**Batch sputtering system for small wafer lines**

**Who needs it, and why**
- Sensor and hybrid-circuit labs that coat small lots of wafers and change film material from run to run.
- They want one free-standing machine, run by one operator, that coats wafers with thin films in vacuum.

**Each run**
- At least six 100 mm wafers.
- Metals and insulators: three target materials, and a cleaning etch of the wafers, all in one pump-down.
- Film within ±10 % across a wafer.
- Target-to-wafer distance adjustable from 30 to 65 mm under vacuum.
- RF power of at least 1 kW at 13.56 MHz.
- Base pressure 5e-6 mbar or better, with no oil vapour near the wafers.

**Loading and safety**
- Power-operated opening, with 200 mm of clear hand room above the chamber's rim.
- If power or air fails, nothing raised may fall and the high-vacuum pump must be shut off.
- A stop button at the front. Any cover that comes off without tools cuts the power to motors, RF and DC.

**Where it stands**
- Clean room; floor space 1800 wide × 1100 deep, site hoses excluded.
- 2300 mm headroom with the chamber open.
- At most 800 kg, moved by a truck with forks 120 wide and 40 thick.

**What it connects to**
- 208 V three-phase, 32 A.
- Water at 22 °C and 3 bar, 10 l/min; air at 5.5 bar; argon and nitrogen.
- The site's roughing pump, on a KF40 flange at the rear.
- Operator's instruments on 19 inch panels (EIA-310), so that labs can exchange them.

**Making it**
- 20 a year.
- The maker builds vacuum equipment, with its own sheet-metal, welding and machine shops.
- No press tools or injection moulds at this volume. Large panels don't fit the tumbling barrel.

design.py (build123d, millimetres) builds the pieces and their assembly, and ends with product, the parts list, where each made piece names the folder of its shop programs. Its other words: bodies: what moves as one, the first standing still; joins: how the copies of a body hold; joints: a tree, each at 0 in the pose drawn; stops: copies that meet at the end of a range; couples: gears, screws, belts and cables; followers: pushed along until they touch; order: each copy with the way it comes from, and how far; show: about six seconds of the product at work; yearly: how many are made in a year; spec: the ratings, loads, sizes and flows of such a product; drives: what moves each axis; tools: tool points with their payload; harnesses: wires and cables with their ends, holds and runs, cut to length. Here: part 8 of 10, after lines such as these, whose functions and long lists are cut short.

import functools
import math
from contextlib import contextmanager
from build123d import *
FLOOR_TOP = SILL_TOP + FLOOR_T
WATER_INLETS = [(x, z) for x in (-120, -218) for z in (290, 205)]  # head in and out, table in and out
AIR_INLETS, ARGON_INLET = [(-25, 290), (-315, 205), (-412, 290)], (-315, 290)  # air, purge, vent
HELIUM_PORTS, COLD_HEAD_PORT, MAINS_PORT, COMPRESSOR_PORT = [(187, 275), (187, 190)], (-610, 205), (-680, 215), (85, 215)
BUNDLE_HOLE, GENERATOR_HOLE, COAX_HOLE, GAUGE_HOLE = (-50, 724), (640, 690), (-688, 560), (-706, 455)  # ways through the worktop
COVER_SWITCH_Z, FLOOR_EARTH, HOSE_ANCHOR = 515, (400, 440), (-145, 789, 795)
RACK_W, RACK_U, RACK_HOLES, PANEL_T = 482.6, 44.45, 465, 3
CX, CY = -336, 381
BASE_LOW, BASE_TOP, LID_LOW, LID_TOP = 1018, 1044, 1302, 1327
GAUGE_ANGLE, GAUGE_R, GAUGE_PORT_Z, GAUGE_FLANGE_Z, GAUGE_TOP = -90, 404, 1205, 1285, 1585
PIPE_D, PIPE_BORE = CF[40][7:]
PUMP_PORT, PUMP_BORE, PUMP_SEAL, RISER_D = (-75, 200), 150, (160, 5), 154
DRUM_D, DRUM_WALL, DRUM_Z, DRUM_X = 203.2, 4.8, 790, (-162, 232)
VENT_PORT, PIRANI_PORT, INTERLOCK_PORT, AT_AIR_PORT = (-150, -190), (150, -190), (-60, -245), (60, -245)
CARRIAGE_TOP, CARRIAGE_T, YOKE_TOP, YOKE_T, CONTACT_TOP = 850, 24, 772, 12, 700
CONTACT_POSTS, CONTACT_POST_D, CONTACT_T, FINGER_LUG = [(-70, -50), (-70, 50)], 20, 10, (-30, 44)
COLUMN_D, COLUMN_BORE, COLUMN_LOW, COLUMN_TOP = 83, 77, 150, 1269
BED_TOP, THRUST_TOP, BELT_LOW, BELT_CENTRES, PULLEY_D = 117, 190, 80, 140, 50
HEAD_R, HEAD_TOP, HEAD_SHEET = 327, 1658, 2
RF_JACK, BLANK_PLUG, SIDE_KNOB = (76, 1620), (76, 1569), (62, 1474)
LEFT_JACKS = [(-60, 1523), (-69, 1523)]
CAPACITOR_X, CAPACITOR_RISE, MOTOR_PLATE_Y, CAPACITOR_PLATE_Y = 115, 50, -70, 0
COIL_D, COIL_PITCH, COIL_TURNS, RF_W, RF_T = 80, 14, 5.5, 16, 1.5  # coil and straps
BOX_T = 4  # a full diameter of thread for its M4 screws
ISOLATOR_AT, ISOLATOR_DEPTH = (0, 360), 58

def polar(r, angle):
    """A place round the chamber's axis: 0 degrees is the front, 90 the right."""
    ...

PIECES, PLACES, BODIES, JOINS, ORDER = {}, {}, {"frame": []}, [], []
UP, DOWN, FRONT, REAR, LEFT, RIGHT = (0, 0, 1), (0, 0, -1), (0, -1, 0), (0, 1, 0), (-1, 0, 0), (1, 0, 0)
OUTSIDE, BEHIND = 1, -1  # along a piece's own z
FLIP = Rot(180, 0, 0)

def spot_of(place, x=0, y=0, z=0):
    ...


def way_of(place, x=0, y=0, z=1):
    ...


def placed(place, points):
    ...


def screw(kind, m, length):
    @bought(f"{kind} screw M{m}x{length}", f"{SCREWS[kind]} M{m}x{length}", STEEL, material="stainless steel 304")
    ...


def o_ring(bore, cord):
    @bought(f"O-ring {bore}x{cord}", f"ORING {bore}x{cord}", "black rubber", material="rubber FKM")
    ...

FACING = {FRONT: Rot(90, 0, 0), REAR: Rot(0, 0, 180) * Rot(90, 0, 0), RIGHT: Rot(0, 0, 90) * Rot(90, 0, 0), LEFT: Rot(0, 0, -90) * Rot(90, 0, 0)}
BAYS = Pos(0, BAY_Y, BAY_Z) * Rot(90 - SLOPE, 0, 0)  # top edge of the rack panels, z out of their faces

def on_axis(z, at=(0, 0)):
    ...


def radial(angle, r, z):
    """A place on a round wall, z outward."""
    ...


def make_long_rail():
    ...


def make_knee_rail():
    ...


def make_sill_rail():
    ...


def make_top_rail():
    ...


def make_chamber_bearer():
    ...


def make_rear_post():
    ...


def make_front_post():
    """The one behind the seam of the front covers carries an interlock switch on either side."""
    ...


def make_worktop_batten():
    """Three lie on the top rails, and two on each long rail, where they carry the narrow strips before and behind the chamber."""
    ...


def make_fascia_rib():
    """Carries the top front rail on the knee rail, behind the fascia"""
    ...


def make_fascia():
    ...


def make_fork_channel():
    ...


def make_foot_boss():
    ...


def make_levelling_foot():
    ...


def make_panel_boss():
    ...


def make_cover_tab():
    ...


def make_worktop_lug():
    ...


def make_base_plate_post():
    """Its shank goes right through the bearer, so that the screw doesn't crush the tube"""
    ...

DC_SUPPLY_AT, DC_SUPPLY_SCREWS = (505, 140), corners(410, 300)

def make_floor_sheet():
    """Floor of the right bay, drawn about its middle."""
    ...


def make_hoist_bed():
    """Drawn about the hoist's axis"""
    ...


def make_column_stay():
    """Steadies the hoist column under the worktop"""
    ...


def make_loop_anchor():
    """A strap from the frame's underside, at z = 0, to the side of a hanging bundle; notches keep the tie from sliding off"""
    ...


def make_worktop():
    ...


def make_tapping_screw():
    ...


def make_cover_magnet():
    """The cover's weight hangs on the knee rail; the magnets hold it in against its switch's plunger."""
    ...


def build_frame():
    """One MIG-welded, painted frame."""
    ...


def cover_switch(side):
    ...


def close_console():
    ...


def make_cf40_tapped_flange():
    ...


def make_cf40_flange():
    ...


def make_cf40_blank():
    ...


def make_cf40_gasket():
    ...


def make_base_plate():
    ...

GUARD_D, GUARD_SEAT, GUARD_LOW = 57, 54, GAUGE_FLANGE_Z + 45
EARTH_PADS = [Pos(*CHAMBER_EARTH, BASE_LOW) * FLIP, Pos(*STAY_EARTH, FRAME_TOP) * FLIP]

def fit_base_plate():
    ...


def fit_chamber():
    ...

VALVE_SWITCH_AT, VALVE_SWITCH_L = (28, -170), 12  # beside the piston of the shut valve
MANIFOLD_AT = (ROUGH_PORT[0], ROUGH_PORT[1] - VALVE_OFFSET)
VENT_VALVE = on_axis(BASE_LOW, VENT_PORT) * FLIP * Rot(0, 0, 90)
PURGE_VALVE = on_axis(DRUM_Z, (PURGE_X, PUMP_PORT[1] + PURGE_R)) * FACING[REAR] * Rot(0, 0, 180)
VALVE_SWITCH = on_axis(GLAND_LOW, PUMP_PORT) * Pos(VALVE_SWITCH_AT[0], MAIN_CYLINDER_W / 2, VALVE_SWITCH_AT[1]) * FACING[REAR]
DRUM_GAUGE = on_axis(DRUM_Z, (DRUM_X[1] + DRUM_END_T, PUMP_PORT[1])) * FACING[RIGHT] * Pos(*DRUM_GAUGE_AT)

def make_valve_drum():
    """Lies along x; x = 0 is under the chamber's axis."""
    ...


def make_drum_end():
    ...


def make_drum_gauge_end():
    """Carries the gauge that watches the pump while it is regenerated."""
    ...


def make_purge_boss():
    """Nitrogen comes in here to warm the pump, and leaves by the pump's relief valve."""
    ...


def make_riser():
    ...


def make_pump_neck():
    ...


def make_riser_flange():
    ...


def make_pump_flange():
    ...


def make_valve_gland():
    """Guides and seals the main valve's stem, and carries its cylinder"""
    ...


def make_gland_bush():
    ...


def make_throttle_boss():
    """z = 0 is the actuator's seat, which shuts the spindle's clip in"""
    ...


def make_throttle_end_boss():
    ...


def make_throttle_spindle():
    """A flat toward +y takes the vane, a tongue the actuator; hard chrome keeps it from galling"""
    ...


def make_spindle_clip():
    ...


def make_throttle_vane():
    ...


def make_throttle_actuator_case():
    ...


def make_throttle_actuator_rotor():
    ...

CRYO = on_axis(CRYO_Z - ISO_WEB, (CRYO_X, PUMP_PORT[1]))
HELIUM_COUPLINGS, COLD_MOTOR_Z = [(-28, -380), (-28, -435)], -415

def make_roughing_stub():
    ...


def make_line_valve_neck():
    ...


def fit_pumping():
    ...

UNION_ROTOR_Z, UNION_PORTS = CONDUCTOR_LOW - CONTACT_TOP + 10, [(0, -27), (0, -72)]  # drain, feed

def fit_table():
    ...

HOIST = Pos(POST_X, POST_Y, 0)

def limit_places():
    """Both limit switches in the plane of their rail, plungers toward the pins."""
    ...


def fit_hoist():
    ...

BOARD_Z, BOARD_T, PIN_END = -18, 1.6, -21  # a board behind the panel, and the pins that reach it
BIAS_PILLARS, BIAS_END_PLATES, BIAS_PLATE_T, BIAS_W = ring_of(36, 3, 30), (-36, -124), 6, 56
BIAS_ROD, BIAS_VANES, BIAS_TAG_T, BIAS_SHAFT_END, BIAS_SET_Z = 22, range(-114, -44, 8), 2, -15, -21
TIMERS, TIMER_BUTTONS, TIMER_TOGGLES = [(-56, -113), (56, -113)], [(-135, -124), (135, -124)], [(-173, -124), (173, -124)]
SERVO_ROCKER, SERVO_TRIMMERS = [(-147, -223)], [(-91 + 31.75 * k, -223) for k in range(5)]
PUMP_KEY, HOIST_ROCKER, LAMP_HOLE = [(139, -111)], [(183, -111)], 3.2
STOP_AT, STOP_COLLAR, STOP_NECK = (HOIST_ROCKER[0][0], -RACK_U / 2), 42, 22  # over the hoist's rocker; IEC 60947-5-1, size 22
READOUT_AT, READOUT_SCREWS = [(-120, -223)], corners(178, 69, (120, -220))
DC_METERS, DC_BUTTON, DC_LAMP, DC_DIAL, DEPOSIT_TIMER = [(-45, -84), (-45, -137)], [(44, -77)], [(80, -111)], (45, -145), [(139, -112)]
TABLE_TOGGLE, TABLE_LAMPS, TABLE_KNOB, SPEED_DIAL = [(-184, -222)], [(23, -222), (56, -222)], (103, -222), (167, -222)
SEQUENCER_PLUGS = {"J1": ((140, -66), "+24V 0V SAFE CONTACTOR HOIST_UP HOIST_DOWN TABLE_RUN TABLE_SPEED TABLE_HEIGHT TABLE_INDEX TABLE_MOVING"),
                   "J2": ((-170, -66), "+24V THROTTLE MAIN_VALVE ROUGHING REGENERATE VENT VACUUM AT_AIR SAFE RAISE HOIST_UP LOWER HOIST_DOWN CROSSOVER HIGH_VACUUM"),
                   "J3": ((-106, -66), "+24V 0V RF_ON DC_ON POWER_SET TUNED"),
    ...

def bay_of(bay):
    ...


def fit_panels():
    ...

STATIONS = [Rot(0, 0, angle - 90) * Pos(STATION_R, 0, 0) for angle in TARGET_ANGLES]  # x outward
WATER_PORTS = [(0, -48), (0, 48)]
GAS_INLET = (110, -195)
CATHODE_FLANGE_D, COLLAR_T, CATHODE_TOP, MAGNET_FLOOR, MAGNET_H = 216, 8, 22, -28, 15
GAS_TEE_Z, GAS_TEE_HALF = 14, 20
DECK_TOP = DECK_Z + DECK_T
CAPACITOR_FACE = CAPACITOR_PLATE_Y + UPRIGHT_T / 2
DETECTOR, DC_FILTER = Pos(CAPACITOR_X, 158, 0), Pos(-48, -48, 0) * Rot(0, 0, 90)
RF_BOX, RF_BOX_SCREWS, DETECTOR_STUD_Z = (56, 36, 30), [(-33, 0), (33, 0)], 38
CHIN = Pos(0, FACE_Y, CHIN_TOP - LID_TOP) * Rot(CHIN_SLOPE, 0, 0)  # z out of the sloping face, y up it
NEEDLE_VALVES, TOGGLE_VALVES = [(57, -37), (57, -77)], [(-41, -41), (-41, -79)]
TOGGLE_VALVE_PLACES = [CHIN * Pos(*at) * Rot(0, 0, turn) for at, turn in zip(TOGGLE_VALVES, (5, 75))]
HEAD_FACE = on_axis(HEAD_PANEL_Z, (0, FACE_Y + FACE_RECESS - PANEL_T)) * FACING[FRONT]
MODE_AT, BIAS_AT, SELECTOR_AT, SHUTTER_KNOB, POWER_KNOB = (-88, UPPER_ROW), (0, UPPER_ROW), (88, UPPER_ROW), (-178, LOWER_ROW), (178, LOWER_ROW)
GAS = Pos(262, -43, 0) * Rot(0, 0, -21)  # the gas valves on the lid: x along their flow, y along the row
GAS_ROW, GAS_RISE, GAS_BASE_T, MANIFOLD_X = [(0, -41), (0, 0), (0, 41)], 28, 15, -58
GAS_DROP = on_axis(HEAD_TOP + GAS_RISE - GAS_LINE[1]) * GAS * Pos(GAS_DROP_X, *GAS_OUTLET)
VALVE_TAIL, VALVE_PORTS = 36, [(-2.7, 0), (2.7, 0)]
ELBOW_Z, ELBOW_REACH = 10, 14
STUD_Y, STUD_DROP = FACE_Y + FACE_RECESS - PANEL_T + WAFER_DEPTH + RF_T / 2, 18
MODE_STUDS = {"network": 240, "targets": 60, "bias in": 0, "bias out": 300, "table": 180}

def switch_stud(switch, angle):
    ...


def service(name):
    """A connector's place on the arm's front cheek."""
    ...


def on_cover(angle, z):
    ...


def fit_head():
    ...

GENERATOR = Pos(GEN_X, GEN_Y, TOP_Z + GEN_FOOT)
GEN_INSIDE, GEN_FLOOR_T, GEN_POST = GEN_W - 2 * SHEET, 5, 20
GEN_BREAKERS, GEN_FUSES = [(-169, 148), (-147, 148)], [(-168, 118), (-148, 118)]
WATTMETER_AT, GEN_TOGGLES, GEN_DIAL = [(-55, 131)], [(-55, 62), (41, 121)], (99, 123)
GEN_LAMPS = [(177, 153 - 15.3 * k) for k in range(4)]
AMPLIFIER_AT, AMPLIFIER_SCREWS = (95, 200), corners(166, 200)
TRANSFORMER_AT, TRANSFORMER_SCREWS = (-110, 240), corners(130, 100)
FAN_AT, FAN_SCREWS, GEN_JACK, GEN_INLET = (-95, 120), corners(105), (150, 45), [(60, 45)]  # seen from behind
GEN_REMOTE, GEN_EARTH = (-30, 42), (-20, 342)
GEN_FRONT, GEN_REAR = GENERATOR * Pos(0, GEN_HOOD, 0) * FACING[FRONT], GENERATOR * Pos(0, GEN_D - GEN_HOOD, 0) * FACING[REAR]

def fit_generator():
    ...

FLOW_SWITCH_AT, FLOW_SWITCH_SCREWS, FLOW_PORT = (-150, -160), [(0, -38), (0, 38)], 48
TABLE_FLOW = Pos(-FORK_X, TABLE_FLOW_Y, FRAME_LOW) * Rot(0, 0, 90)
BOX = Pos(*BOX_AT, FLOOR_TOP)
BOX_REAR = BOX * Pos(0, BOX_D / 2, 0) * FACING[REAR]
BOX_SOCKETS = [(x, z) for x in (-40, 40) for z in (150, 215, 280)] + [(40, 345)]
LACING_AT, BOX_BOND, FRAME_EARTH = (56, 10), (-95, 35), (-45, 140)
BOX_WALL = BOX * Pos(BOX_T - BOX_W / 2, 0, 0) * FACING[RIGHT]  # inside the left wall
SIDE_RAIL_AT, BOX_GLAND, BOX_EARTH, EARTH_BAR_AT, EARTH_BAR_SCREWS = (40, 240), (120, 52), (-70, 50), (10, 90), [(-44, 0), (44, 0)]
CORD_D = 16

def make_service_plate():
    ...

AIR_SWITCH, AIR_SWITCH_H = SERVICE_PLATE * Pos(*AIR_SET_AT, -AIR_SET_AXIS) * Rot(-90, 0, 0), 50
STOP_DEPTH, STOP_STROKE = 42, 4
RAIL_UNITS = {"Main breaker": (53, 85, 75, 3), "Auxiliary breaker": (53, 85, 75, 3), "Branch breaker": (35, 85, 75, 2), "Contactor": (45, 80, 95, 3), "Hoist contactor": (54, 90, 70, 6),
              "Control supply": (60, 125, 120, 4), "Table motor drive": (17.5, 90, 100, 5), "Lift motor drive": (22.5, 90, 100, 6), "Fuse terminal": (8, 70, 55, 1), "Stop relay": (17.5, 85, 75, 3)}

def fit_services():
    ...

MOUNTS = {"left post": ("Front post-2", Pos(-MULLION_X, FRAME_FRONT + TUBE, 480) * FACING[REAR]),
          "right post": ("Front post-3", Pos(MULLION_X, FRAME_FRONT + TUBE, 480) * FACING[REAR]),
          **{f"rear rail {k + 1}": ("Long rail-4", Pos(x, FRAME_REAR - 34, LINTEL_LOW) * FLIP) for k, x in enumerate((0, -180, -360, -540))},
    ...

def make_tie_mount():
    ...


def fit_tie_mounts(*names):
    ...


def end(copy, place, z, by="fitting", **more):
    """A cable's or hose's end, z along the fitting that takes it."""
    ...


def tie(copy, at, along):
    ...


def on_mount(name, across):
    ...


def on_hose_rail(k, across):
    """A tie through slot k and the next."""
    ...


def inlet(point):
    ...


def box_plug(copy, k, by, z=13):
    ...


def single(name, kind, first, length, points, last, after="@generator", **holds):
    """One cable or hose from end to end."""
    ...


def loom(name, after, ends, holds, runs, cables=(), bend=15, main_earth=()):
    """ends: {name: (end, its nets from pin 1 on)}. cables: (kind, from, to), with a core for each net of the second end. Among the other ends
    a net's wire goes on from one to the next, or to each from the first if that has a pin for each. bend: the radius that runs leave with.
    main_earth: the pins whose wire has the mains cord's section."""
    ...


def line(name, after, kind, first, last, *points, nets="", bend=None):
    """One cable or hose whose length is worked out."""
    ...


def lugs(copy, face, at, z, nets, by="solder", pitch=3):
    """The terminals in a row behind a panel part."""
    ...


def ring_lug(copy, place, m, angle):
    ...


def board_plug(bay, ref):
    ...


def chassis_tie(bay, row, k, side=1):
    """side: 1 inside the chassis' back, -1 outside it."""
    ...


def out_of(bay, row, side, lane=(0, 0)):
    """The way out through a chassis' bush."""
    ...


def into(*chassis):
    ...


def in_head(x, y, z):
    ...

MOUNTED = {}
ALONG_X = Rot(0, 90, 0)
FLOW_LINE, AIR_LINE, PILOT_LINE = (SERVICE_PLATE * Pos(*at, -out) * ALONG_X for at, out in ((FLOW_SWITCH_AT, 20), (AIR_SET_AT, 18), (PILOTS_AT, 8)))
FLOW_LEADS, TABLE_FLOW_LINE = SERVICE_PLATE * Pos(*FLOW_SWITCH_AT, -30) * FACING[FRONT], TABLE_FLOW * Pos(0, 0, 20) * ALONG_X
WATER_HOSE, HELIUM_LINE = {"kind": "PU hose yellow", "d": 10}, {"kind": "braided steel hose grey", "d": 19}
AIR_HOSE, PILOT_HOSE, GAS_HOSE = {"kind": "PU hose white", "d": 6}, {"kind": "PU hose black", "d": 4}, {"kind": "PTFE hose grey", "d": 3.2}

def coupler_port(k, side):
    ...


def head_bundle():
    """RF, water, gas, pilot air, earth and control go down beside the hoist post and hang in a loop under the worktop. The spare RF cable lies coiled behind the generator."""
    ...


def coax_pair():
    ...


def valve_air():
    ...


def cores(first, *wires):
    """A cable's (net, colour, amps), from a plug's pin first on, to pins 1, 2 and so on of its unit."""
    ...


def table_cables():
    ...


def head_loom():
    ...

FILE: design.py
def head_leads():
    """What the straps leave to wire: the line from the jack, the bias capacitor, the table's jack, and the DC."""
    deck = on_axis(DECK_TOP)
    stud = lambda name, way: ring_lug("RF switch case-1", deck * Pos(switch_stud(MODE_AT, MODE_STUDS[name])) * FACING[REAR] * Pos(0, 0, -RF_T / 2), 4, way)
    jack = lambda k, at: end(f"RF jack-{k}", on_cover(*at), -16, "solder")
    tag = lambda copy, y: end(copy, HEAD_FACE * Pos(*BIAS_AT) * Pos(0, y, BIAS_END_PLATES[1] - BIAS_TAG_T / 2) * ALONG_X, -BIAS_W / 2, "solder")
    lead = lambda x: end("DC filter-1", deck * DC_FILTER * Pos(x, 0), RF_BOX[2], "lead")
    wire = lambda name, net, first, last, *points: loom(name, "@upper side cover", {"a": (first, net), "b": (last, net)}, {}, [("a", *(in_head(*at) for at in points), "b")], bend=10)
    return [line("RF input lead", "@upper side cover", {"kind": "PTFE coax brown", "d": 5, "amps": 5}, jack(3, RF_JACK), end("RF detector-1", deck * DETECTOR * Pos(19, 0), RF_BOX[2], "lead"),
                 in_head(262, -50, 1622), in_head(190, 70, 1620), in_head(138, 152, 1550)),
            wire("Bias feed", "BIAS_IN", stud("bias in", 90), tag("Bias capacitor frame-1", BIAS_ROD), (-54, -105, 1613)), wire("Bias return", "BIAS_OUT", stud("bias out", 180), tag("Bias capacitor stator-1", -BIAS_ROD)),
            wire("Table lead", "TABLE_RF", stud("table", 0), jack(2, LEFT_JACKS[1]), (-200, -100, 1560)),
            loom("DC input lead", "@upper side cover", {"a": (jack(1, LEFT_JACKS[0]), "DC_IN"), "b": (lead(-16), "DC_IN")}, {"deck": on_mount("deck middle", 2)},
                 [("a", in_head(-200, -60, 1470), "deck"), ("deck", in_head(-90, -45, 1462), in_head(-68, -62, 1492), "b")], bend=10),
            wire("DC output lead", "DC_OUT", lead(16), end("Output strap-1", deck * Pos(-CAPACITOR_X, CAPACITOR_FACE - 25, switch_stud(MODE_AT, MODE_STUDS["network"])[2] - STUD_DROP), -RF_T / 2, "solder"), (-75, -30, 1515))]


def head_plumbing():
    """Water passes the three cathodes in turn; each gas passes a toggle and a needle valve on its way to the tee."""
    stems = [end(f"Water stem-{k + 1}", on_axis(LID_TOP + MAGNET_FLOOR, at), 50) for k, at in enumerate(at for station in STATIONS for at in placed(station, WATER_PORTS))]
    bulkheads = [end(f"Water bulkhead-{k + 1}", service(name), -24) for k, name in enumerate(("water in", "water out"))]
    hose = lambda name, first, last, *points: line(name, "Water bulkhead-2", WATER_HOSE, first, last, *(in_head(*at) for at in points))
    port = lambda copy, place, k: end(copy, on_axis(LID_TOP) * place * Pos(*VALVE_PORTS[k]), -VALVE_TAIL)
    toggle, needle = (lambda n, k: port(f"Toggle valve-{n + 1}", TOGGLE_VALVE_PLACES[n], k)), lambda n, k: port(f"Needle valve-{n + 1}", CHIN * Pos(*NEEDLE_VALVES[n]), k)
    tee = lambda side: end("Gas tee-1", on_axis(LID_TOP + GAS_TEE_Z, GAS_INLET) * ALONG_X, side * GAS_TEE_HALF)
    tube = lambda name, first, last, *points: line(name, "@head front", GAS_HOSE, first, last, *(in_head(*at) for at in points), bend=16)
    return [hose("Cathode feed", bulkheads[0], stems[1], (240, 200, 1441), (205, 160, 1430), (190, 90, 1412)), hose("Cathode cross hose", stems[0], stems[5], (135, -62, 1405), (-135, -62, 1405)),
            hose("Cathode link hose", stems[4], stems[3], (-148, 70, 1405), (-70, 148, 1405)), hose("Cathode return", stems[2], bulkheads[1], (82, 184, 1402), (170, 186, 1408), (232, 204, 1411)),
            tube("Argon tube", end("Gas inlet-1", service("gas"), -10), toggle(0, 0), (240, 170, 1471), (205, 110, 1450), (200, -90, 1420), (140, -160, 1405), (-50, -170, 1390)),
            tube("Process gas tube", end("Gas reducer-1", GAS_DROP, -20), toggle(1, 0), (60, 40, 1540), (50, -20, 1470), (45, -145, 1465), (20, -165, 1420), (-60, -190, 1365), (-60, -235, 1350)),
            *(tube(f"Valve link {n + 1}", toggle(n, 1), needle(n, 0)) for n in (0, 1)),
            tube("Argon outlet", needle(0, 1), tee(-1)), tube("Process gas outlet", needle(1, 1), tee(1), (90, -240, 1345), (150, -225, 1341))]


def gas_pilots():
    elbows = {f"valve {k + 1}": (end(f"Pilot elbow-{k + 1}", place * Pos(0, 0, ELBOW_Z) * ALONG_X, -ELBOW_REACH), "") for k, place in enumerate(PLACES["Pilot elbow"])}
    ports = {f"port {k + 1}": (coupler_port(k, BEHIND), "") for k in range(3)}
    runs = [*((port, "arm") for port in ports), *(("arm", in_head(185 + 8 * k, 75, 1640), in_head(170 + 16 * k, 30 * k - 25, 1644), valve) for k, valve in enumerate(elbows))]
    return loom("Gas pilots", "@head front", {**ports, **elbows}, {"arm": on_mount("arm", 8.5)}, runs, [(PILOT_HOSE, *pair) for pair in zip(ports, elbows)], 20)


def stop_loop():
    switch = lambda n, side: end(f"Limit switch-{n}", cover_switch(side) * Pos(0, 0, 13) * FACING[FRONT], 80, "lead")
    ends = {"box": (box_plug("Control socket-6", 6, "M17 17"), "STOP_1 STOP_4 +24V 0V"), "button": lugs("Stop button case-1", bay_of(0), STOP_AT, -STOP_DEPTH, "STOP_1 STOP_2", "spade 2.8", 8),
            "wide": (switch(3, LEFT), "STOP_2 STOP_3"), "narrow": (switch(4, RIGHT), "STOP_3 STOP_4"),
            "compressor": lugs("Compressor socket-1", inlet(COMPRESSOR_PORT), (0, 0), -14, "+24V 0V")}
    holds = {name: on_mount(name, 4) for name in ("box corner", "knee", "rib")}
    runs = [("box", [410, 725, 458], [385, 680, 455], [405, 560, 440], "box corner"), ("box corner", [430, 100, 510], [425, -30, 572], "knee"), ("knee", [325, -40, 550], "narrow"), ("knee", [270, -35, 560], "wide"),
            ("knee", [290, -55, 592], [272, -55, 670], "rib"), ("rib", [268, 25, 845], [250, 62, 852], [200, 60, 845], "button"),
            ("box", [400, 738, 440], [300, 736, 395], [200, 738, 360], [110, 750, 310], "compressor")]
    return loom("Stop loop", "Limit switch-4", ends, holds, runs, bend=20)


def earth_strap():
    ends = {"box": (ring_lug("Power box-1", BOX_WALL * Pos(*BOX_BOND, -BOX_T) * FLIP, 4, 0), "PE"), "frame": (ring_lug("Floor sheet-1", Pos(*FLOOR_EARTH, FLOOR_TOP), 5, 90), "PE")}
    return loom("Earth strap", "Power box lid-1", ends, {}, [("box", "frame")], bend=22, main_earth=("frame.1",))


def chamber_earth():
    ends = {"chamber": (ring_lug("Base plate-1", EARTH_PADS[0], 5, -90), "PE"), "frame": (ring_lug("Column stay-1", EARTH_PADS[1], 5, 90), "PE")}
    return loom("Chamber earth", "@generator", ends, {}, [("chamber", "frame")], bend=30, main_earth=("frame.1",))


def timer_loom():
    ends, runs = {"plug": board_plug(0, "J4")}, [("t1", "t2"), ("t2", "t3"), ("t3", *out_of(-1, "timer", 1), *into(0, "pump", -1, (-5, 3)), "plug")]
    for k, (job, near) in enumerate((("ETCH", "t1"), ("SPUTTER", "t3"))):
        parts = {f"toggle {k + 1}": lugs(f"Toggle switch-{k + 1}", bay_of(-1), TIMER_TOGGLES[k], PIN_END, f"+24V {job}_ON", pitch=9.4),
                 f"button {k + 1}": lugs(f"Start button-{k + 1}", bay_of(-1), TIMER_BUTTONS[k], -24, f"{job}_ON {job}_START"),
                 f"timer {k + 1}": lugs(f"Timer case-{k + 1}", bay_of(-1), TIMERS[k], -90, f"{job}_ON 0V {job}_START {job}_TIME", "ferrule", 5)}
        ends.update(parts)
        runs += [(part, near) for part in parts]
    return loom("Timer loom", "@table panel", ends, {f"t{k + 1}": chassis_tie(-1, "timer", k) for k in range(3)}, runs, bend=20)


def rack_looms():
    after, right = "@table panel", bay_of(1)
    dc = {"plug": board_plug(0, "J5"), "volts": lugs("Panel meter-1", right, DC_METERS[0], -30, "+24V 0V DC_VOLTS"), "amps": lugs("Panel meter-2", right, DC_METERS[1], -30, "+24V 0V DC_AMPS"),
          "button": lugs("Red button-1", right * Pos(*DC_BUTTON[0]) * Rot(0, 0, 90), (0, 0), PIN_END, "DC_ENABLE DC_START", pitch=5.08),
          "dial": lugs("Ten-turn potentiometer case-1", right, DC_DIAL, -22, "0V DC_SET DC_REFERENCE"), "lamp": lugs("Mimic lamp-15", right, DC_LAMP[0], PIN_END, "0V DC_LAMP", pitch=2.54),
          "timer": lugs("Deposit timer case-1", right, DEPOSIT_TIMER[0], -90, "+24V 0V DC_START DC_RUN", "ferrule", 5),
          "supply": (end("DC supply-1", Pos(DC_SUPPLY_AT[0] + 150, DC_SUPPLY_AT[1], FLOOR_TOP), 135, "D-sub 9", row=list(RIGHT)), "0V DC_RUN DC_SET DC_REFERENCE DC_VOLTS DC_AMPS DC_LAMP")}
    table = {"plug": board_plug(0, "J6"), "toggle": lugs("Toggle switch-12", right, TABLE_TOGGLE[0], PIN_END, "+24V TABLE_RUN", pitch=9.4),
             "index": lugs("Amber lamp-2", right, TABLE_LAMPS[0], -24, "TABLE_INDEX 0V"), "moving": lugs("Amber lamp-3", right, TABLE_LAMPS[1], -24, "TABLE_MOVING 0V"),
             "height": lugs("Rotary switch case-3", right, TABLE_KNOB, -22, "+24V TABLE_HEIGHT 0V"), "speed": lugs("Ten-turn potentiometer case-2", right, SPEED_DIAL, -22, "+24V TABLE_SPEED 0V")}
    servo = {"plug": board_plug(0, "J3"), "servo": board_plug(-1, "J2"), "rocker": lugs("Rocker switch-1", bay_of(-1), SERVO_ROCKER[0], -17, "+24V AUTO")}
    pump = {"plug": board_plug(0, "J8"), "key": lugs("Key switch-1", bay_of(0), PUMP_KEY[0], -30, "+24V KEY"), "rocker": lugs("Hoist rocker-1", bay_of(0), HOIST_ROCKER[0], -28, "RAISE AT_AIR LOWER", "spade 4.8", 7)}
    return [timer_loom(),
            loom("DC panel loom", after, dc, {f"t{k + 1}": chassis_tie(1, "power", k) for k in range(2)},
                 [("t1", *out_of(1, "power", -1, (0, 3)), *into(0, "pump", 1, (6, 2)), "plug"), ("t1", *out_of(1, "power", -1, (0, -3)), [390, 135, 690], "supply"), ("t1", "t2"),
                  ("volts", "t1"), ("amps", "t1"), *((part, "t2") for part in ("button", "dial", "lamp", "timer"))]),
            loom("Table panel loom", after, table, {f"t{k + 1}": chassis_tie(1, "low", k) for k in range(2)},
                 [("t1", *out_of(1, "low", -1), *into(0, "pump", 1, (3, -5)), "plug"), ("toggle", "t1"), ("t1", "t2"), *((part, "t2") for part in ("index", "moving", "height", "speed"))]),
            loom("Servo link", after, servo, {f"t{k + 1}": chassis_tie(-1, "low", k) for k in range(3)},
                 [("rocker", "t1"), ("t1", "t2"), ("t2", "servo"), ("servo", "t3"), ("t3", *out_of(-1, "low", 1, (5, 2)), *into(0, "pump", -1, (-2, -6)), "plug")]),
            loom("Pump panel leads", "Sequencer board-1", pump, {}, [("plug", "key"), ("plug", "rocker")], bend=20)]


def readout_socket(x, by, y=0):
    return end("Gauge readout case-1", bay_of(0) * Pos(*READOUT_AT[0]) * Pos(x, y), -170, by, row=list(RIGHT))


def field_loom():
    limits = [HOIST * radial(180, COLUMN_D / 2, 0) * place * Pos(0, -68, 13) * ALONG_X for place in limit_places()]
    ends = {"plug": board_plug(0, "J2"), "gas plug": board_plug(0, "J9"), "readout": (readout_socket(25, "pluggable 3.81 3"), "+24V CROSSOVER HIGH_VACUUM"),
            "vacuum": (end("Vacuum switch-1", on_axis(BASE_LOW, INTERLOCK_PORT), -62, "spade 4.8", row=list(RIGHT), pitch=7), "+24V VACUUM COOLED SAFE"),
            "at air": (end("Atmosphere switch-1", on_axis(BASE_LOW, AT_AIR_PORT), -62, "spade 4.8", row=list(RIGHT), pitch=8), "+24V AT_AIR"),
            "vent": (end("Vent valve-1", VENT_VALVE, 85, "lead"), "VALVE_SHUT VENT"), "purge": (end("Vent valve-2", PURGE_VALVE * Pos(0, 0, 55) * FACING[FRONT], 18, "lead"), "+24V PURGE"),
            "valve": (end("Main cylinder case-1", VALVE_SWITCH, VALVE_SWITCH_L, "lead"), "+24V VALVE_SHUT"),
            "upper": (end("Limit switch-2", limits[1], 15, "lead"), "RAISE HOIST_UP"), "lower": (end("Limit switch-1", limits[0], -15, "lead"), "LOWER HOIST_DOWN"),
            "pilots": (end("Pilot valves-1", PILOT_LINE, -60, "lead"), "+24V THROTTLE MAIN_VALVE ROUGHING REGENERATE GAS_1 GAS_2 GAS_3"),
            "air": (end("Air set-1", AIR_SWITCH, AIR_SWITCH_H, "lead"), "+24V AIR_OK"),
            "flow": (end("Flow switch-1", FLOW_LEADS, 30, "lead"), "HEAD_COOLED"), "table flow": (end("Flow switch-2", TABLE_FLOW * Pos(0, 0, 30) * FACING[FRONT], 30, "lead"), "HEAD_COOLED COOLED")}
    holds = {"chassis": chassis_tie(0, "pump", 0, -1), **{name: on_mount(name, across) for name, across in (("bearer front", 7.5), ("bearer rear", 6.5), ("bearer end", 4), ("brow", 4), ("stay", 6.5), ("plate", 6.5), ("hood", 3.5), ("sill face", 3))}}
    bush, *outward = out_of(0, "pump", -1, (4, 2))
    holds["bush"] = {"at": bush, "along": way_of(BAYS)}
    holds["drum"] = {"by": "tape", "on": "Valve drum-1", "at": spot_of(on_axis(DRUM_Z, PUMP_PORT), VALVE_SWITCH_AT[0], DRUM_D / 2 + 2), "along": list(UP)}
    runs = [("plug", "bush"), ("gas plug", 110, "bush"), ("bearer rear", [-128, 560, 912], "bearer end"), ("bearer end", [-190, 728, 915], [-270, 742, 860], "purge"),
            ("bearer end", [-190, 722, 925], [-340, 700, 890], "drum"), ("drum", [-383, 690, 480], "valve"), ("plate", [40, 733, 712], [22, 750, 700], [60, 772, 712], "air"),
            ("bush", *outward, [-140, 102, 730], "chassis"), ("chassis", [-80, 110, 690], "readout"), ("chassis", [-80, 110, 800], "bearer front"), ("bearer front", [-130, 90, 905], "brow"),
            ("brow", [-380, 110, 905], "vacuum"), ("brow", [-330, 80, 900], [-290, 125, 900], "at air"), ("brow", [-450, 150, 895], "vent"), ("bearer front", [-96, 260, 885], "bearer rear"), ("bearer rear", [-55, 515, 912], [15, 565, 950], "stay"),
            ("stay", [62, 690, 900], [65, 728, 820], "plate"),
            ("plate", [35, 705, 805], "upper"), ("plate", [40, 735, 715], [22, 745, 745], "pilots"), ("plate", [55, 690, 690], [35, 670, 520], "hood"), ("hood", [18, 694, 335], "lower"), ("hood", [28, 705, 345], [40, 755, 350], [95, 778, 400], "flow"),
            ("hood", [15, 685, 315], [-30, 705, 230], [-140, 722, 140], "sill face"), ("sill face", [-290, 720, 80], [-345, 630, 85], "table flow")]
    return loom("Field loom", "@generator", ends, holds, runs)


def cord(name, kind, d, nets, first, last, holds, *runs):
    return loom(name, "@generator", {"a": (first, nets), "b": (last, nets)}, {key: hold or on_mount(key, d) for key, hold in holds.items()}, runs, [({"kind": kind, "d": d, **({} if nets else {"amps": 0.5})}, "a", "b")], 4 * d)

def cords():
    gauge = on_axis(GAUGE_FLANGE_Z, polar(GAUGE_R, GAUGE_ANGLE))
    feeds = {"dc socket": (box_plug("Power socket-2", 0, "M17 4", 6), "DC_1 DC_2 PE"), "gauge socket": (box_plug("Power socket-3", 1, "M17 4", 6), "4L1 4L2 PE"),
             "supply": (end("DC supply-1", Pos(DC_SUPPLY_AT[0] + 170, DC_SUPPLY_AT[1], 190) * FACING[REAR], 190, "C13", row=list(RIGHT)), "DC_1 DC_2 PE"), "readout": (readout_socket(62, "C13"), "4L1 4L2 PE")}
    both = loom("Supply cords", "@generator", feeds, {"right": on_mount("floor right", 14), "left": on_mount("floor left", 6.5)},
                [("dc socket", [690, 730, 230], [700, 650, 140], "right"), ("gauge socket", [700, 735, 295], [715, 660, 150], "right"), ("right", [678, 430, 185], "supply"),
                 ("right", [690, 400, 122], [630, 350, 120], "left"), ("left", [300, 335, 150], [60, 230, 450], [-50, 160, 580], "readout")],
                [({"kind": "3x1.5 cable black", "d": 8}, "dc socket", "supply"), ({"kind": "3x0.75 cable black", "d": 6.5}, "gauge socket", "readout")], 30)
    return [{**both, "wires": []},
            cord("Generator cord", "3x2.5 cable black", 9.5, "GEN_1 GEN_2 PE", {**box_plug("Power socket-4", 2, "M17 4", 6), "amps": 20}, end("Mains inlet-1", GEN_REAR * Pos(*GEN_INLET[0]), 2.5, "C19", row=list(RIGHT)), {"rear post": None},
                 ("a", [700, 735, 440], "rear post"), ("rear post", [740, 690, 860], [600, 660, 930], [595, 682, 1005], [580, 640, 1060], [520, 530, 1070], "b")),
            cord("Generator remote", "3x0.25 screened cable grey", 4.5, SEQUENCER_PLUGS["J7"][1], board_plug(0, "J7")[0], end("Control socket-7", GEN_REAR * Pos(*GEN_REMOTE), 13, "M17 17"), {"top rail front": None, "worktop": None},
                 ("a", spot_of(bay_of(0), 78, -72, -80), spot_of(bay_of(0), 152, -98, -108), *out_of(0, "pump", 1, (0, 7))[1:], [178, 130, 760], [205, 155, 880], "top rail front"), ("top rail front", [320, 265, 925], "worktop"), ("worktop", [665, 630, 960], [690, 682, 1005], [680, 640, 1045], [610, 520, 1065], "b")),
            cord("Console cable", "12x0.34 cable grey", 7.5, SEQUENCER_PLUGS["J1"][1], box_plug("Control socket-5", 5, "M17 17"), board_plug(0, "J1")[0], {"box wall": None},
                 ("a", [420, 725, 410], [420, 620, 485], "box wall"), ("box wall", [400, 330, 540], [190, 160, 700], *into(0, "pump", 1, (-4, -1)), "b")),
            cord("Hoist motor cable", "4x0.75 cable black", 6.8, "HOIST_U HOIST_V HOIST_W PE", box_plug("Power socket-5", 3, "M17 4", 6), end("Hoist motor case-1", HOIST * Pos(BELT_CENTRES, 70, BED_TOP + 205) * ALONG_X, 25, "lead"), {},
                 ("a", 385, [330, 730, 265], [220, 705, 315], "b")),
            cord("Roughing gauge cable", "5x0.14 screened cable grey", 4.5, "", readout_socket(-15, "D-sub 9"), end("Roughing gauge-1", on_axis(BASE_LOW, PIRANI_PORT), -90, "D-sub 9", row=list(RIGHT)), {}, ("a", [-150, 150, 630], [-180, 185, 760], "b")),
            cord("Drum gauge cable", "5x0.14 screened cable grey", 4.5, "", readout_socket(-15, "D-sub 9", 22), end("Roughing gauge-2", DRUM_GAUGE, 90, "D-sub 9", row=list(UP)), {"bearer side": None},
                 ("a", [-110, 140, 660], [-55, 190, 850], [-62, 250, 942], "bearer side"), ("bearer side", [-20, 400, 935], [70, 470, 860], [80, 520, 800], "b")),
            cord("Ion gauge cable", "6x0.5 screened cable black", 6, "", readout_socket(-62, "D-sub 15"), end("Ion gauge-1", gauge, 222, "M17 6", fitted_in_place=True),
                 {"left bearer front": None, "guard": {"by": "tape", "on": "Gauge guard-1", "at": spot_of(gauge, 0, GUARD_D / 2 + 3, 90), "along": list(UP)}},
                 ("a", [-210, 150, 610], [-420, 130, 800], [-540, 110, 900], "left bearer front"), ("left bearer front", [-700, 130, 905], [-740, 250, 895], [-712, 410, 905], [*GAUGE_HOLE, 965], [*GAUGE_HOLE, 1030], [-738, 448, 1250], "guard"),
                 ("guard", spot_of(gauge, 0, 70, 280), spot_of(gauge, 0, 38, 345), "b"))]


def terminals(copy, side, nets):
    """The row on top of (1) or under (-1) a unit on a DIN rail."""
    piece, number = copy.rsplit("-", 1)
    (w, h, depth, _), place = RAIL_UNITS[piece], PLACES[piece][int(number) - 1]
    return {"on": copy, "by": "ferrule", "at": spot_of(place, 0, side * h / 2, depth / 2), "out": way_of(place, 0, side, 0), "row": way_of(place, 1, 0, 0), "pitch": round(w / len(nets.split()), 1)}, nets


def in_box(copy, k, z, nets):
    return lugs(copy, BOX_REAR, BOX_SOCKETS[k], z, nets, pitch=round(16 / len(nets.split()), 1))


def mains():
    """The cord comes along the rear sill; in the power box the wires gather at three heights. The cord's earth core lies in a loop of its own, so that it lets go last."""
    gland = BOX_WALL * Pos(*BOX_GLAND)
    isolator = lambda y, nets: lugs("Isolator block-1", BOX_REAR, (ISOLATOR_AT[0], ISOLATOR_AT[1] + y), -ISOLATOR_DEPTH, nets, "ferrule", 14)
    bar = lambda x, ways: lugs("Earth bar-1", BOX_WALL, (EARTH_BAR_AT[0] + x, EARTH_BAR_AT[1]), 10, "PE " * ways, "ferrule", 10)
    low = {"bar": bar(-5, 6), "jacket": ({"by": "strip", "at": spot_of(gland, z=25), "along": list(RIGHT)}, "L1 L2 L3 PE"),
           "earth": (ring_lug("Power box-1", BOX_WALL * Pos(*BOX_EARTH), 4, 0), "PE"), "supply": terminals("Control supply-1", -1, "4L1 4L2 PE"), "contactor out": terminals("Contactor-1", -1, "3L1 3L2 3L3")}
    middle = {"main out": terminals("Main breaker-1", -1, "2L1 2L2 2L3"), "contactor in": terminals("Contactor-1", 1, "2L1 2L2 2L3"), "auxiliary in": terminals("Auxiliary breaker-1", 1, "2L1 2L2 2L3"),
              "auxiliary out": terminals("Auxiliary breaker-1", -1, "4L1 4L2 4L3"), "hoist": terminals("Hoist contactor-1", -1, "4L1 4L2 4L3 HOIST_U HOIST_V HOIST_W"),
              "generator out": terminals("Branch breaker-1", -1, "GEN_1 GEN_2"), "dc out": terminals("Branch breaker-2", -1, "DC_1 DC_2"),
              **{f"socket {k + 1}": in_box(f"Power socket-{k + 2}", k, -18, nets + " PE") for k, nets in enumerate(("DC_1 DC_2", "4L1 4L2", "GEN_1 GEN_2", "HOIST_U HOIST_V HOIST_W"))}}
    high = {"isolator in": isolator(-16, "L1 L2 L3"), "isolator out": isolator(16, "1L1 1L2 1L3"), "main in": terminals("Main breaker-1", 1, "1L1 1L2 1L3"),
            "generator in": terminals("Branch breaker-1", 1, "3L1 3L2"), "dc in": terminals("Branch breaker-2", 1, "3L2 3L3")}
    levels = {"low": (low, 110), "middle": (middle, 215), "high": (high, 320)}
    trunk = lambda z: spot_of(BOX * Pos(*LACING_AT), -9, 0, z)
    wall = {"by": "open", "at": spot_of(inlet(MAINS_PORT), z=60), "out": list(FRONT)}, "L1 L2 L3 PE"
    holds = {"panel": {"by": "Cable gland-1", "at": spot_of(inlet(MAINS_PORT), z=20), "along": list(FRONT)}, **{f"sill {k}": on_mount(f"sill {k}", CORD_D) for k in (1, 2, 3)},
             "box": {"by": "Cable gland-2", "at": spot_of(gland, z=-22), "along": list(RIGHT)}, **{name: {"at": trunk(z), "along": list(UP)} for name, (_, z) in levels.items()},
             "lower tie": tie("Lacing bar-2", trunk(162), UP), "upper tie": tie("Lacing bar-2", trunk(268), UP)}
    runs = [("wall", 40, "panel"), ("panel", [-675, 735, 205], [-610, 690, 150], [-500, 750, 122], "sill 1"), ("sill 1", "sill 2"), ("sill 2", "sill 3"), ("sill 3", [200, 745, 130], [280, 690, 145], [350, 657, 163], "box"), ("box", 47, "jacket"),
            ("jacket", [560, 670, 135], [600, 640, 125], [570, 595, 128], [510, 580, 180], "cord earth"),
            ("low", 53, "lower tie", 54, "middle", 54, "upper tie", 53, "high"), *((key, name) for name, (ends, _) in levels.items() for key in ends)]
    return loom("Mains", "Coupling nut-4", {"cord earth": bar(30, 1), **low, **middle, **high, "wall": wall}, holds, runs, [({"kind": "4x6 cable black", "d": CORD_D}, "jacket", "wall")], 24, ("jacket.4", "earth.1"))


def box_control():
    ends = {"supply": terminals("Control supply-1", 1, "+24R 0VP 0V 0V"), "relay": terminals("Stop relay-1", -1, "+24R +24P 0V"), "loop": terminals("Stop relay-1", 1, "STOP_1 STOP_4"),
            "coil": lugs("Contactor-1", PLACES["Contactor"][0], (0, 10), RAIL_UNITS["Contactor"][2], "SAFE CONTACTOR", "ferrule", 15),
            "turn in": terminals("Table motor drive-1", 1, "+24P 0VP TABLE_RUN TABLE_SPEED TABLE_INDEX"), "turn out": terminals("Table motor drive-1", -1, "TURN+ TURN-"),
            "lift in": terminals("Lift motor drive-1", 1, "+24P 0VP TABLE_HEIGHT TABLE_LOW TABLE_HIGH TABLE_MOVING"), "lift out": terminals("Lift motor drive-1", -1, "LIFT_A+ LIFT_A- LIFT_B+ LIFT_B- BRAKE+ BRAKE-"),
            "fuse in": terminals("Fuse terminal-1", -1, "+24P"), "fuse out": terminals("Fuse terminal-1", 1, "+24V +24V"), "stop": in_box("Control socket-6", 6, -14, "STOP_1 STOP_4 +24V 0V"),
            "hoist": terminals("Hoist contactor-1", 1, "HOIST_UP 0V HOIST_DOWN"), "console": in_box("Control socket-5", 5, -14, SEQUENCER_PLUGS["J1"][1]),
            "table": in_box("Control socket-4", 4, -14, "TURN+ TURN- LIFT_A+ LIFT_A- LIFT_B+ LIFT_B- +24V 0V TABLE_INDEX TABLE_LOW TABLE_HIGH +24V 0V BRAKE+ BRAKE-")}
    holds = {"front": {"at": spot_of(BOX, -55, -45, 215), "along": list(UP)}, "rear": {"at": spot_of(BOX, -70, 60, 335), "along": list(REAR)}}
    runs = [*((key, "front") for key in ("supply", "relay", "coil", "turn in", "lift in")), *((key, spot_of(BOX, -55, -50, 65), "front") for key in ("turn out", "lift out")), ("front", spot_of(BOX, -65, -35, 320), "rear"),
            *((key, "rear") for key in ("fuse out", "hoist", "console", "stop")), ("loop", spot_of(BOX, -76, -60, 365), "rear"),
            ("table", spot_of(BOX, -55, 125, 300), "rear"), ("fuse in", spot_of(BOX, -75, 120, 190), spot_of(BOX, -75, 120, 310), "rear")]
    return loom("Power box control", "Coupling nut-4", ends, holds, runs)


def generator_wiring():
    after, floor = "@generator back", GENERATOR * Pos(0, 0, GEN_FLOOR_T)
    amplifier, transformer = floor * Pos(*AMPLIFIER_AT), floor * Pos(*TRANSFORMER_AT)
    inside = lambda *at: spot_of(GENERATOR, *at)
    power = {"inlet": lugs("Mains inlet-1", GEN_REAR, GEN_INLET[0], -26, "GEN_1 PE GEN_2", "spade 6.3", 10), "earth": (ring_lug("Generator floor-1", floor * Pos(*GEN_EARTH), 5, -90), "PE"),
             **{f"fuse {k}": lugs(f"Fuse holder-{k}", GEN_FRONT, GEN_FUSES[k - 1], -40, f"GEN_{k} FUSED_{k}", pitch=6) for k in (1, 2)},
             **{f"breaker {k}": lugs(f"Control breaker-{k}", GEN_FRONT * Pos(*GEN_BREAKERS[k - 1]) * Rot(0, 0, 90), (0, 0), PIN_END, f"FUSED_{k} AC_{k}", pitch=5.08) for k in (1, 2)},
             "primary": lugs("Generator transformer-1", transformer * FACING[FRONT], (0, 60), 62, "AC_1 AC_2", "lead", 8),
             "fan": (end("Generator fan-1", GEN_REAR * Pos(*FAN_AT, -22) * ALONG_X, 60, "spade 6.3", row=list(UP), pitch=10), "AC_1 AC_2")}
    lamps = dict(zip(("Green lamp-1", "Green lamp-2", "Amber lamp-4", "Red lamp-1"), ("AC_LAMP", "RF_LAMP", "LIMIT_LAMP", "HEAT_LAMP")))
    control = {"amplifier": (end("RF amplifier-1", amplifier * FACING[FRONT] * Pos(-40, 22), 115, "pluggable 3.81 14", row=list(RIGHT)),
                             "+24V 0V RF_SWITCH FORWARD REFLECTED DIAL REFERENCE RF_ENABLE POWER_SET " + " ".join(lamps.values())),
               "meter": lugs("Wattmeter case-1", GEN_FRONT, WATTMETER_AT[0], -35, "METER 0V", pitch=10), "range": lugs("Toggle switch-13", GEN_FRONT, GEN_TOGGLES[0], PIN_END, "FORWARD METER REFLECTED", pitch=4.7),
               "switch": lugs("Toggle switch-14", GEN_FRONT, GEN_TOGGLES[1], PIN_END, "+24V RF_SWITCH", pitch=9.4), "dial": lugs("Ten-turn potentiometer case-3", GEN_FRONT, GEN_DIAL, -22, "0V DIAL REFERENCE"),
               **{net.lower(): lugs(copy, GEN_FRONT, at, -24, f"{net} 0V") for (copy, net), at in zip(lamps.items(), GEN_LAMPS)}}
    remote = lugs("Control socket-7", GEN_REAR, GEN_REMOTE, -14, SEQUENCER_PLUGS["J7"][1])
    secondary = {"winding": lugs("Generator transformer-1", transformer * FACING[RIGHT], (0, 50), 75, "42V_1 42V_2", "lead", 12),
                 "amplifier": lugs("RF amplifier-1", amplifier * FACING[RIGHT], (TRANSFORMER_AT[1] - AMPLIFIER_AT[1], 50), -75, "42V_1 42V_2", "ferrule", 12)}
    return [loom("Generator mains", after, power, {"rear": on_mount("generator rear", 9), "middle": on_mount("generator middle", 9), "front": {"at": inside(-158, 105, 80), "along": list(UP)}},
                 [("inlet", "rear"), ("inlet", "earth"), ("fan", inside(0, 335, 60), "rear"), ("rear", inside(-14, 150, 14), "middle"), ("primary", "middle"), ("middle", inside(-140, 115, 25), "front"),
                  *((f"{part} {k}", "front") for part in ("fuse", "breaker") for k in (1, 2))], bend=18),
            loom("Generator secondary", after, secondary, {}, [("winding", "amplifier")]),
            loom("Generator control", after, {**control, "remote": remote}, {"tie": on_mount("generator front", 6.5)}, [*((key, "tie") for key in control), ("remote", inside(95, 336, 36), inside(170, 330, 24), inside(198, 290, 12), inside(198, 80, 12), "tie")]),
            line("Generator output", after, {"kind": "PTFE coax brown", "d": 5, "amps": 5}, end("RF amplifier-1", amplifier * FACING[RIGHT] * Pos(110, 60), -75, "lead"),
                 end("RF jack-4", GEN_REAR * Pos(*GEN_JACK, 2.2 - PANEL_T), -16, "solder"), inside(-40, 326, 80), inside(-120, 326, 62))]


def harnesses():
    drain, feed = (end("Rotary union case-1", on_axis(CONTACT_TOP - CONTACT_T + z) * ALONG_X, -42) for _, z in UNION_PORTS)
    helium = [(end("Cryopump cold head-1", CRYO * Pos(0, *at) * ALONG_X, 100), end(f"Helium coupling-{k + 1}", inlet(port), -36)) for k, (at, port) in enumerate(zip(HELIUM_COUPLINGS, HELIUM_PORTS))]
    on_pipe = lambda z: tie("Roughing line-1", spot_of(on_axis(z, MANIFOLD_AT), -(PIPE_D + AIR_HOSE["d"]) / 2), DOWN)
    return [head_bundle(), coax_pair(), valve_air(), table_cables(), head_loom(), *head_leads(), *head_plumbing(), gas_pilots(),
            mains(), earth_strap(), chamber_earth(), box_control(), stop_loop(), *cords(), *rack_looms(), field_loom(), *generator_wiring(),
            single("Air supply", AIR_HOSE, end("Air inlet-1", inlet(AIR_INLETS[0]), -24), 170, [[-22, 748, 315], [-16, 775, 370], "rail", 240, [-5, 778, 590]], end("Air set-1", AIR_LINE, -65), rail=on_hose_rail(6, 6)),
            single("Pilot air", AIR_HOSE, end("Air set-1", AIR_LINE, 65), 185, [[205, 765, 700]], end("Pilot valves-1", PILOT_LINE, 60)),
            single("Head drain", WATER_HOSE, end("Flow switch-1", FLOW_LINE, -FLOW_PORT), 152, [[-20, 776, 475], "rail", 280, [-80, 765, 320], [-108, 728, 235]], end("Water inlet-2", inlet(WATER_INLETS[1]), -28),
                   rail=on_hose_rail(3, 10)),
            single("Table feed", WATER_HOSE, feed, 890, [[-440, CY, 617], [-495, 385, 540], [-450, 420, 380], [-350, 480, 250], [-320, 640, 250], [-270, 710, 285]], end("Water inlet-3", inlet(WATER_INLETS[2]), -28)),
            single("Table return", WATER_HOSE, drain, 830, [[-450, CY, 662], [-540, 380, 560], [-520, 370, 360], [-450, 400, 170], [-432, 480, 88]], end("Flow switch-2", TABLE_FLOW_LINE, -FLOW_PORT)),
            single("Table drain", WATER_HOSE, end("Flow switch-2", TABLE_FLOW_LINE, FLOW_PORT), 350, [[-415, 690, 90], [-330, 700, 155], [-245, 712, 198]], end("Water inlet-4", inlet(WATER_INLETS[3]), -28)),
            single("Vent gas", AIR_HOSE, end("Vent valve-1", VENT_VALVE * Pos(0, 0, 32) * Rot(-90, 0, 0), 30), 292,
                   [[-565, 205, 978], [-585, 330, 970], "bearer", 420, [-595, 485, 860], [-595, 505, 680], "upper", 112, "lower", 400, [-572, 560, 375], [-500, 690, 305]], end("Air inlet-3", inlet(AIR_INLETS[2]), -24),
                   bearer=on_mount("left bearer", 6), upper=on_pipe(560), lower=on_pipe(450)),
            line("Purge gas", "@generator", AIR_HOSE, end("Vent valve-2", PURGE_VALVE * Pos(0, 0, 32) * Rot(-90, 0, 0), 30), end("Air inlet-2", inlet(AIR_INLETS[1]), -24), [-310, 740, 620], [-345, 745, 330], [-330, 742, 225]),
            single("Helium supply", HELIUM_LINE, helium[0][0], 530, [[0, 528, 240], [110, 525, 255], [190, 610, 272]], helium[0][1]),
            single("Helium return", HELIUM_LINE, helium[1][0], 525, [[0, 528, 182], [110, 525, 185], [190, 610, 190]], helium[1][1]),
            single("Cold head cable", {"kind": "4x0.75 cable black", "d": 6.8, "cores": cores(1, ("HEAD U", "brown", 1), ("HEAD V", "black", 1), ("HEAD W", "grey", 1), ("PE", "green-yellow", 0))},
                   end("Power socket-1", inlet(COLD_HEAD_PORT), -18, "solder"), 395, [[-605, 730, 195], [-560, 640, 110], "channel", 395, [-400, 400, 75], [-260, 360, 150]],
                   end("Cryopump cold head-1", CRYO * Pos(0, 0, COLD_MOTOR_Z) * FACING[FRONT], 150, "lead"), channel=on_mount("channel", 6.8)),
            # Its free end goes on to the site's gas bottle, which is no part of the machine
            single("Process gas", GAS_HOSE, end("Gas valve-1", on_axis(HEAD_TOP + GAS_RISE) * GAS * Pos(*GAS_ROW[0]) * ALONG_X, 44), 295, [[-12, 272, 1645], [-18, 268, 1563], [-27, 260, 1497]],
                   {"by": "open", "body": "head", "at": [11, 319, 1450], "out": [-0.5, -0.8, 0.3]})]


# ================================================================ the machine, in the order in which it is built
build_frame()
fit_tie_mounts("sill 1", "sill 2", "sill 3", "sill face", "worktop", "brow")
fit_base_plate()
fit_pumping()
fit_table()
fit_chamber()
fit_hoist()
fit_head()
fit_services()
fit_tie_mounts("rib")
fit_panels()
fit_tie_mounts(*(name for name in MOUNTS if name not in MOUNTED and "generator" not in name))
fit_generator()
close_console()

if __name__ == "__main__":
    assembly = Compound(children=[
        *[at * make_long_rail() for at in PLACES["Long rail"]],  # Long rail
        *[at * make_sill_rail() for at in PLACES["Sill rail"]],  # Sill rail
        *[at * make_fork_channel() for at in PLACES["Fork channel"]],  # Fork channel
        *[at * make_foot_boss() for at in PLACES["Foot boss"]],  # Foot boss
        *[at * make_front_post() for at in PLACES["Front post"]],  # Front post
        *[at * make_knee_rail() for at in PLACES["Knee rail"]],  # Knee rail
        *[at * make_rear_post() for at in PLACES["Rear post"]],  # Rear post
        *[at * make_fascia_rib() for at in PLACES["Fascia rib"]],  # Fascia rib
        *[at * make_top_rail() for at in PLACES["Top rail"]],  # Top rail
        *[at * make_chamber_bearer() for at in PLACES["Chamber bearer"]],  # Chamber bearer
        *[at * make_fascia() for at in PLACES["Fascia"]],  # Fascia
        *[at * make_worktop_batten() for at in PLACES["Worktop batten"]],  # Worktop batten
        *[at * make_worktop_lug() for at in PLACES["Worktop lug"]],  # Worktop lug
        *[at * make_base_plate_post() for at in PLACES["Base plate post"]],  # Base plate post
        *[at * make_column_stay() for at in PLACES["Column stay"]],  # Column stay
        *[at * make_hoist_bed() for at in PLACES["Hoist bed"]],  # Hoist bed
        *[at * make_floor_sheet() for at in PLACES["Floor sheet"]],  # Floor sheet
        *[at * make_panel_boss() for at in PLACES["Panel boss"]],  # Panel boss
        *[at * make_service_plate() for at in PLACES["Service plate"]],  # Service plate
        *[at * make_loop_anchor() for at in PLACES["Loop anchor"]],  # Loop anchor
        *[at * make_cover_tab() for at in PLACES["Cover tab"]],  # Cover tab
        *[at * make_levelling_foot() for at in PLACES["Levelling foot"]],  # Levelling foot
        *[at * make_cover_magnet() for at in PLACES["Cover magnet"]],  # Cover magnet
        *[at * make_worktop() for at in PLACES["Worktop"]],  # Worktop
        *[at * make_tapping_screw() for at in PLACES["Tapping screw 4.2x19"]],  # Tapping screw 4.2x19
        *[at * make_tie_mount() for at in PLACES["Tie mount"]],  # Tie mount
        *[at * make_base_plate() for at in PLACES["Base plate"]],  # Base plate
        *[at * make_roughing_stub() for at in PLACES["Roughing stub"]],  # Roughing stub
        *[at * make_cf40_flange() for at in PLACES["CF40 flange"]],  # CF40 flange
        *[at * screw("Hex", 12, 110)() for at in PLACES["Hex screw M12x110"]],  # Hex screw M12x110
        *[at * screw("Pan", 5, 12)() for at in PLACES["Pan screw M5x12"]],  # Pan screw M5x12
        *[at * make_valve_drum() for at in PLACES["Valve drum"]],  # Valve drum
        *[at * make_riser() for at in PLACES["Riser"]],  # Riser
        *[at * make_riser_flange() for at in PLACES["Riser flange"]],  # Riser flange
        *[at * make_pump_neck() for at in PLACES["Pump neck"]],  # Pump neck
        *[at * make_throttle_boss() for at in PLACES["Throttle boss"]],  # Throttle boss
        *[at * make_throttle_end_boss() for at in PLACES["Throttle end boss"]],  # Throttle end boss
        *[at * make_pump_flange() for at in PLACES["Pump flange"]],  # Pump flange
        *[at * make_valve_gland() for at in PLACES["Valve gland"]],  # Valve gland
        *[at * make_line_valve_neck() for at in PLACES["Line valve neck"]],  # Line valve neck
        *[at * make_cf40_tapped_flange() for at in PLACES["CF40 tapped flange"]],  # CF40 tapped flange
        *[at * make_purge_boss() for at in PLACES["Purge boss"]],  # Purge boss
        *[at * make_drum_end() for at in PLACES["Drum end"]],  # Drum end
        *[at * make_drum_gauge_end() for at in PLACES["Drum gauge end"]],  # Drum gauge end
        *[at * make_cf40_gasket() for at in PLACES["CF40 gasket"]],  # CF40 gasket
        *[at * make_cf40_blank() for at in PLACES["CF40 blank"]],  # CF40 blank
        *[at * screw("Hex", 6, 25)() for at in PLACES["Hex screw M6x25"]],  # Hex screw M6x25
        *[at * o_ring(16, 3)() for at in PLACES["O-ring 16x3"]],  # O-ring 16x3
        *[at * make_gland_bush() for at in PLACES["Gland bush"]],  # Gland bush
        *[at * o_ring(10, 2.5)() for at in PLACES["O-ring 10x2.5"]],  # O-ring 10x2.5
        *[at * make_throttle_spindle() for at in PLACES["Throttle spindle"]],  # Throttle spindle
        *[at * make_spindle_clip() for at in PLACES["Spindle clip"]],  # Spindle clip
        *[at * make_throttle_vane() for at in PLACES["Throttle vane"]],  # Throttle vane
        *[at * screw("Pan", 3, 8)() for at in PLACES["Pan screw M3x8"]],  # Pan screw M3x8
        *[at * make_throttle_actuator_case() for at in PLACES["Throttle actuator case"]],  # Throttle actuator case
        *[at * make_throttle_actuator_rotor() for at in PLACES["Throttle actuator rotor"]],  # Throttle actuator rotor
        *[at * screw("Cap", 5, 40)() for at in PLACES["Cap screw M5x40"]],  # Cap screw M5x40
        *[at * o_ring(160, 5)() for at in PLACES["O-ring 160x5"]],  # O-ring 160x5
        *[at * screw("Hex", 10, 30)() for at in PLACES["Hex screw M10x30"]],  # Hex screw M10x30
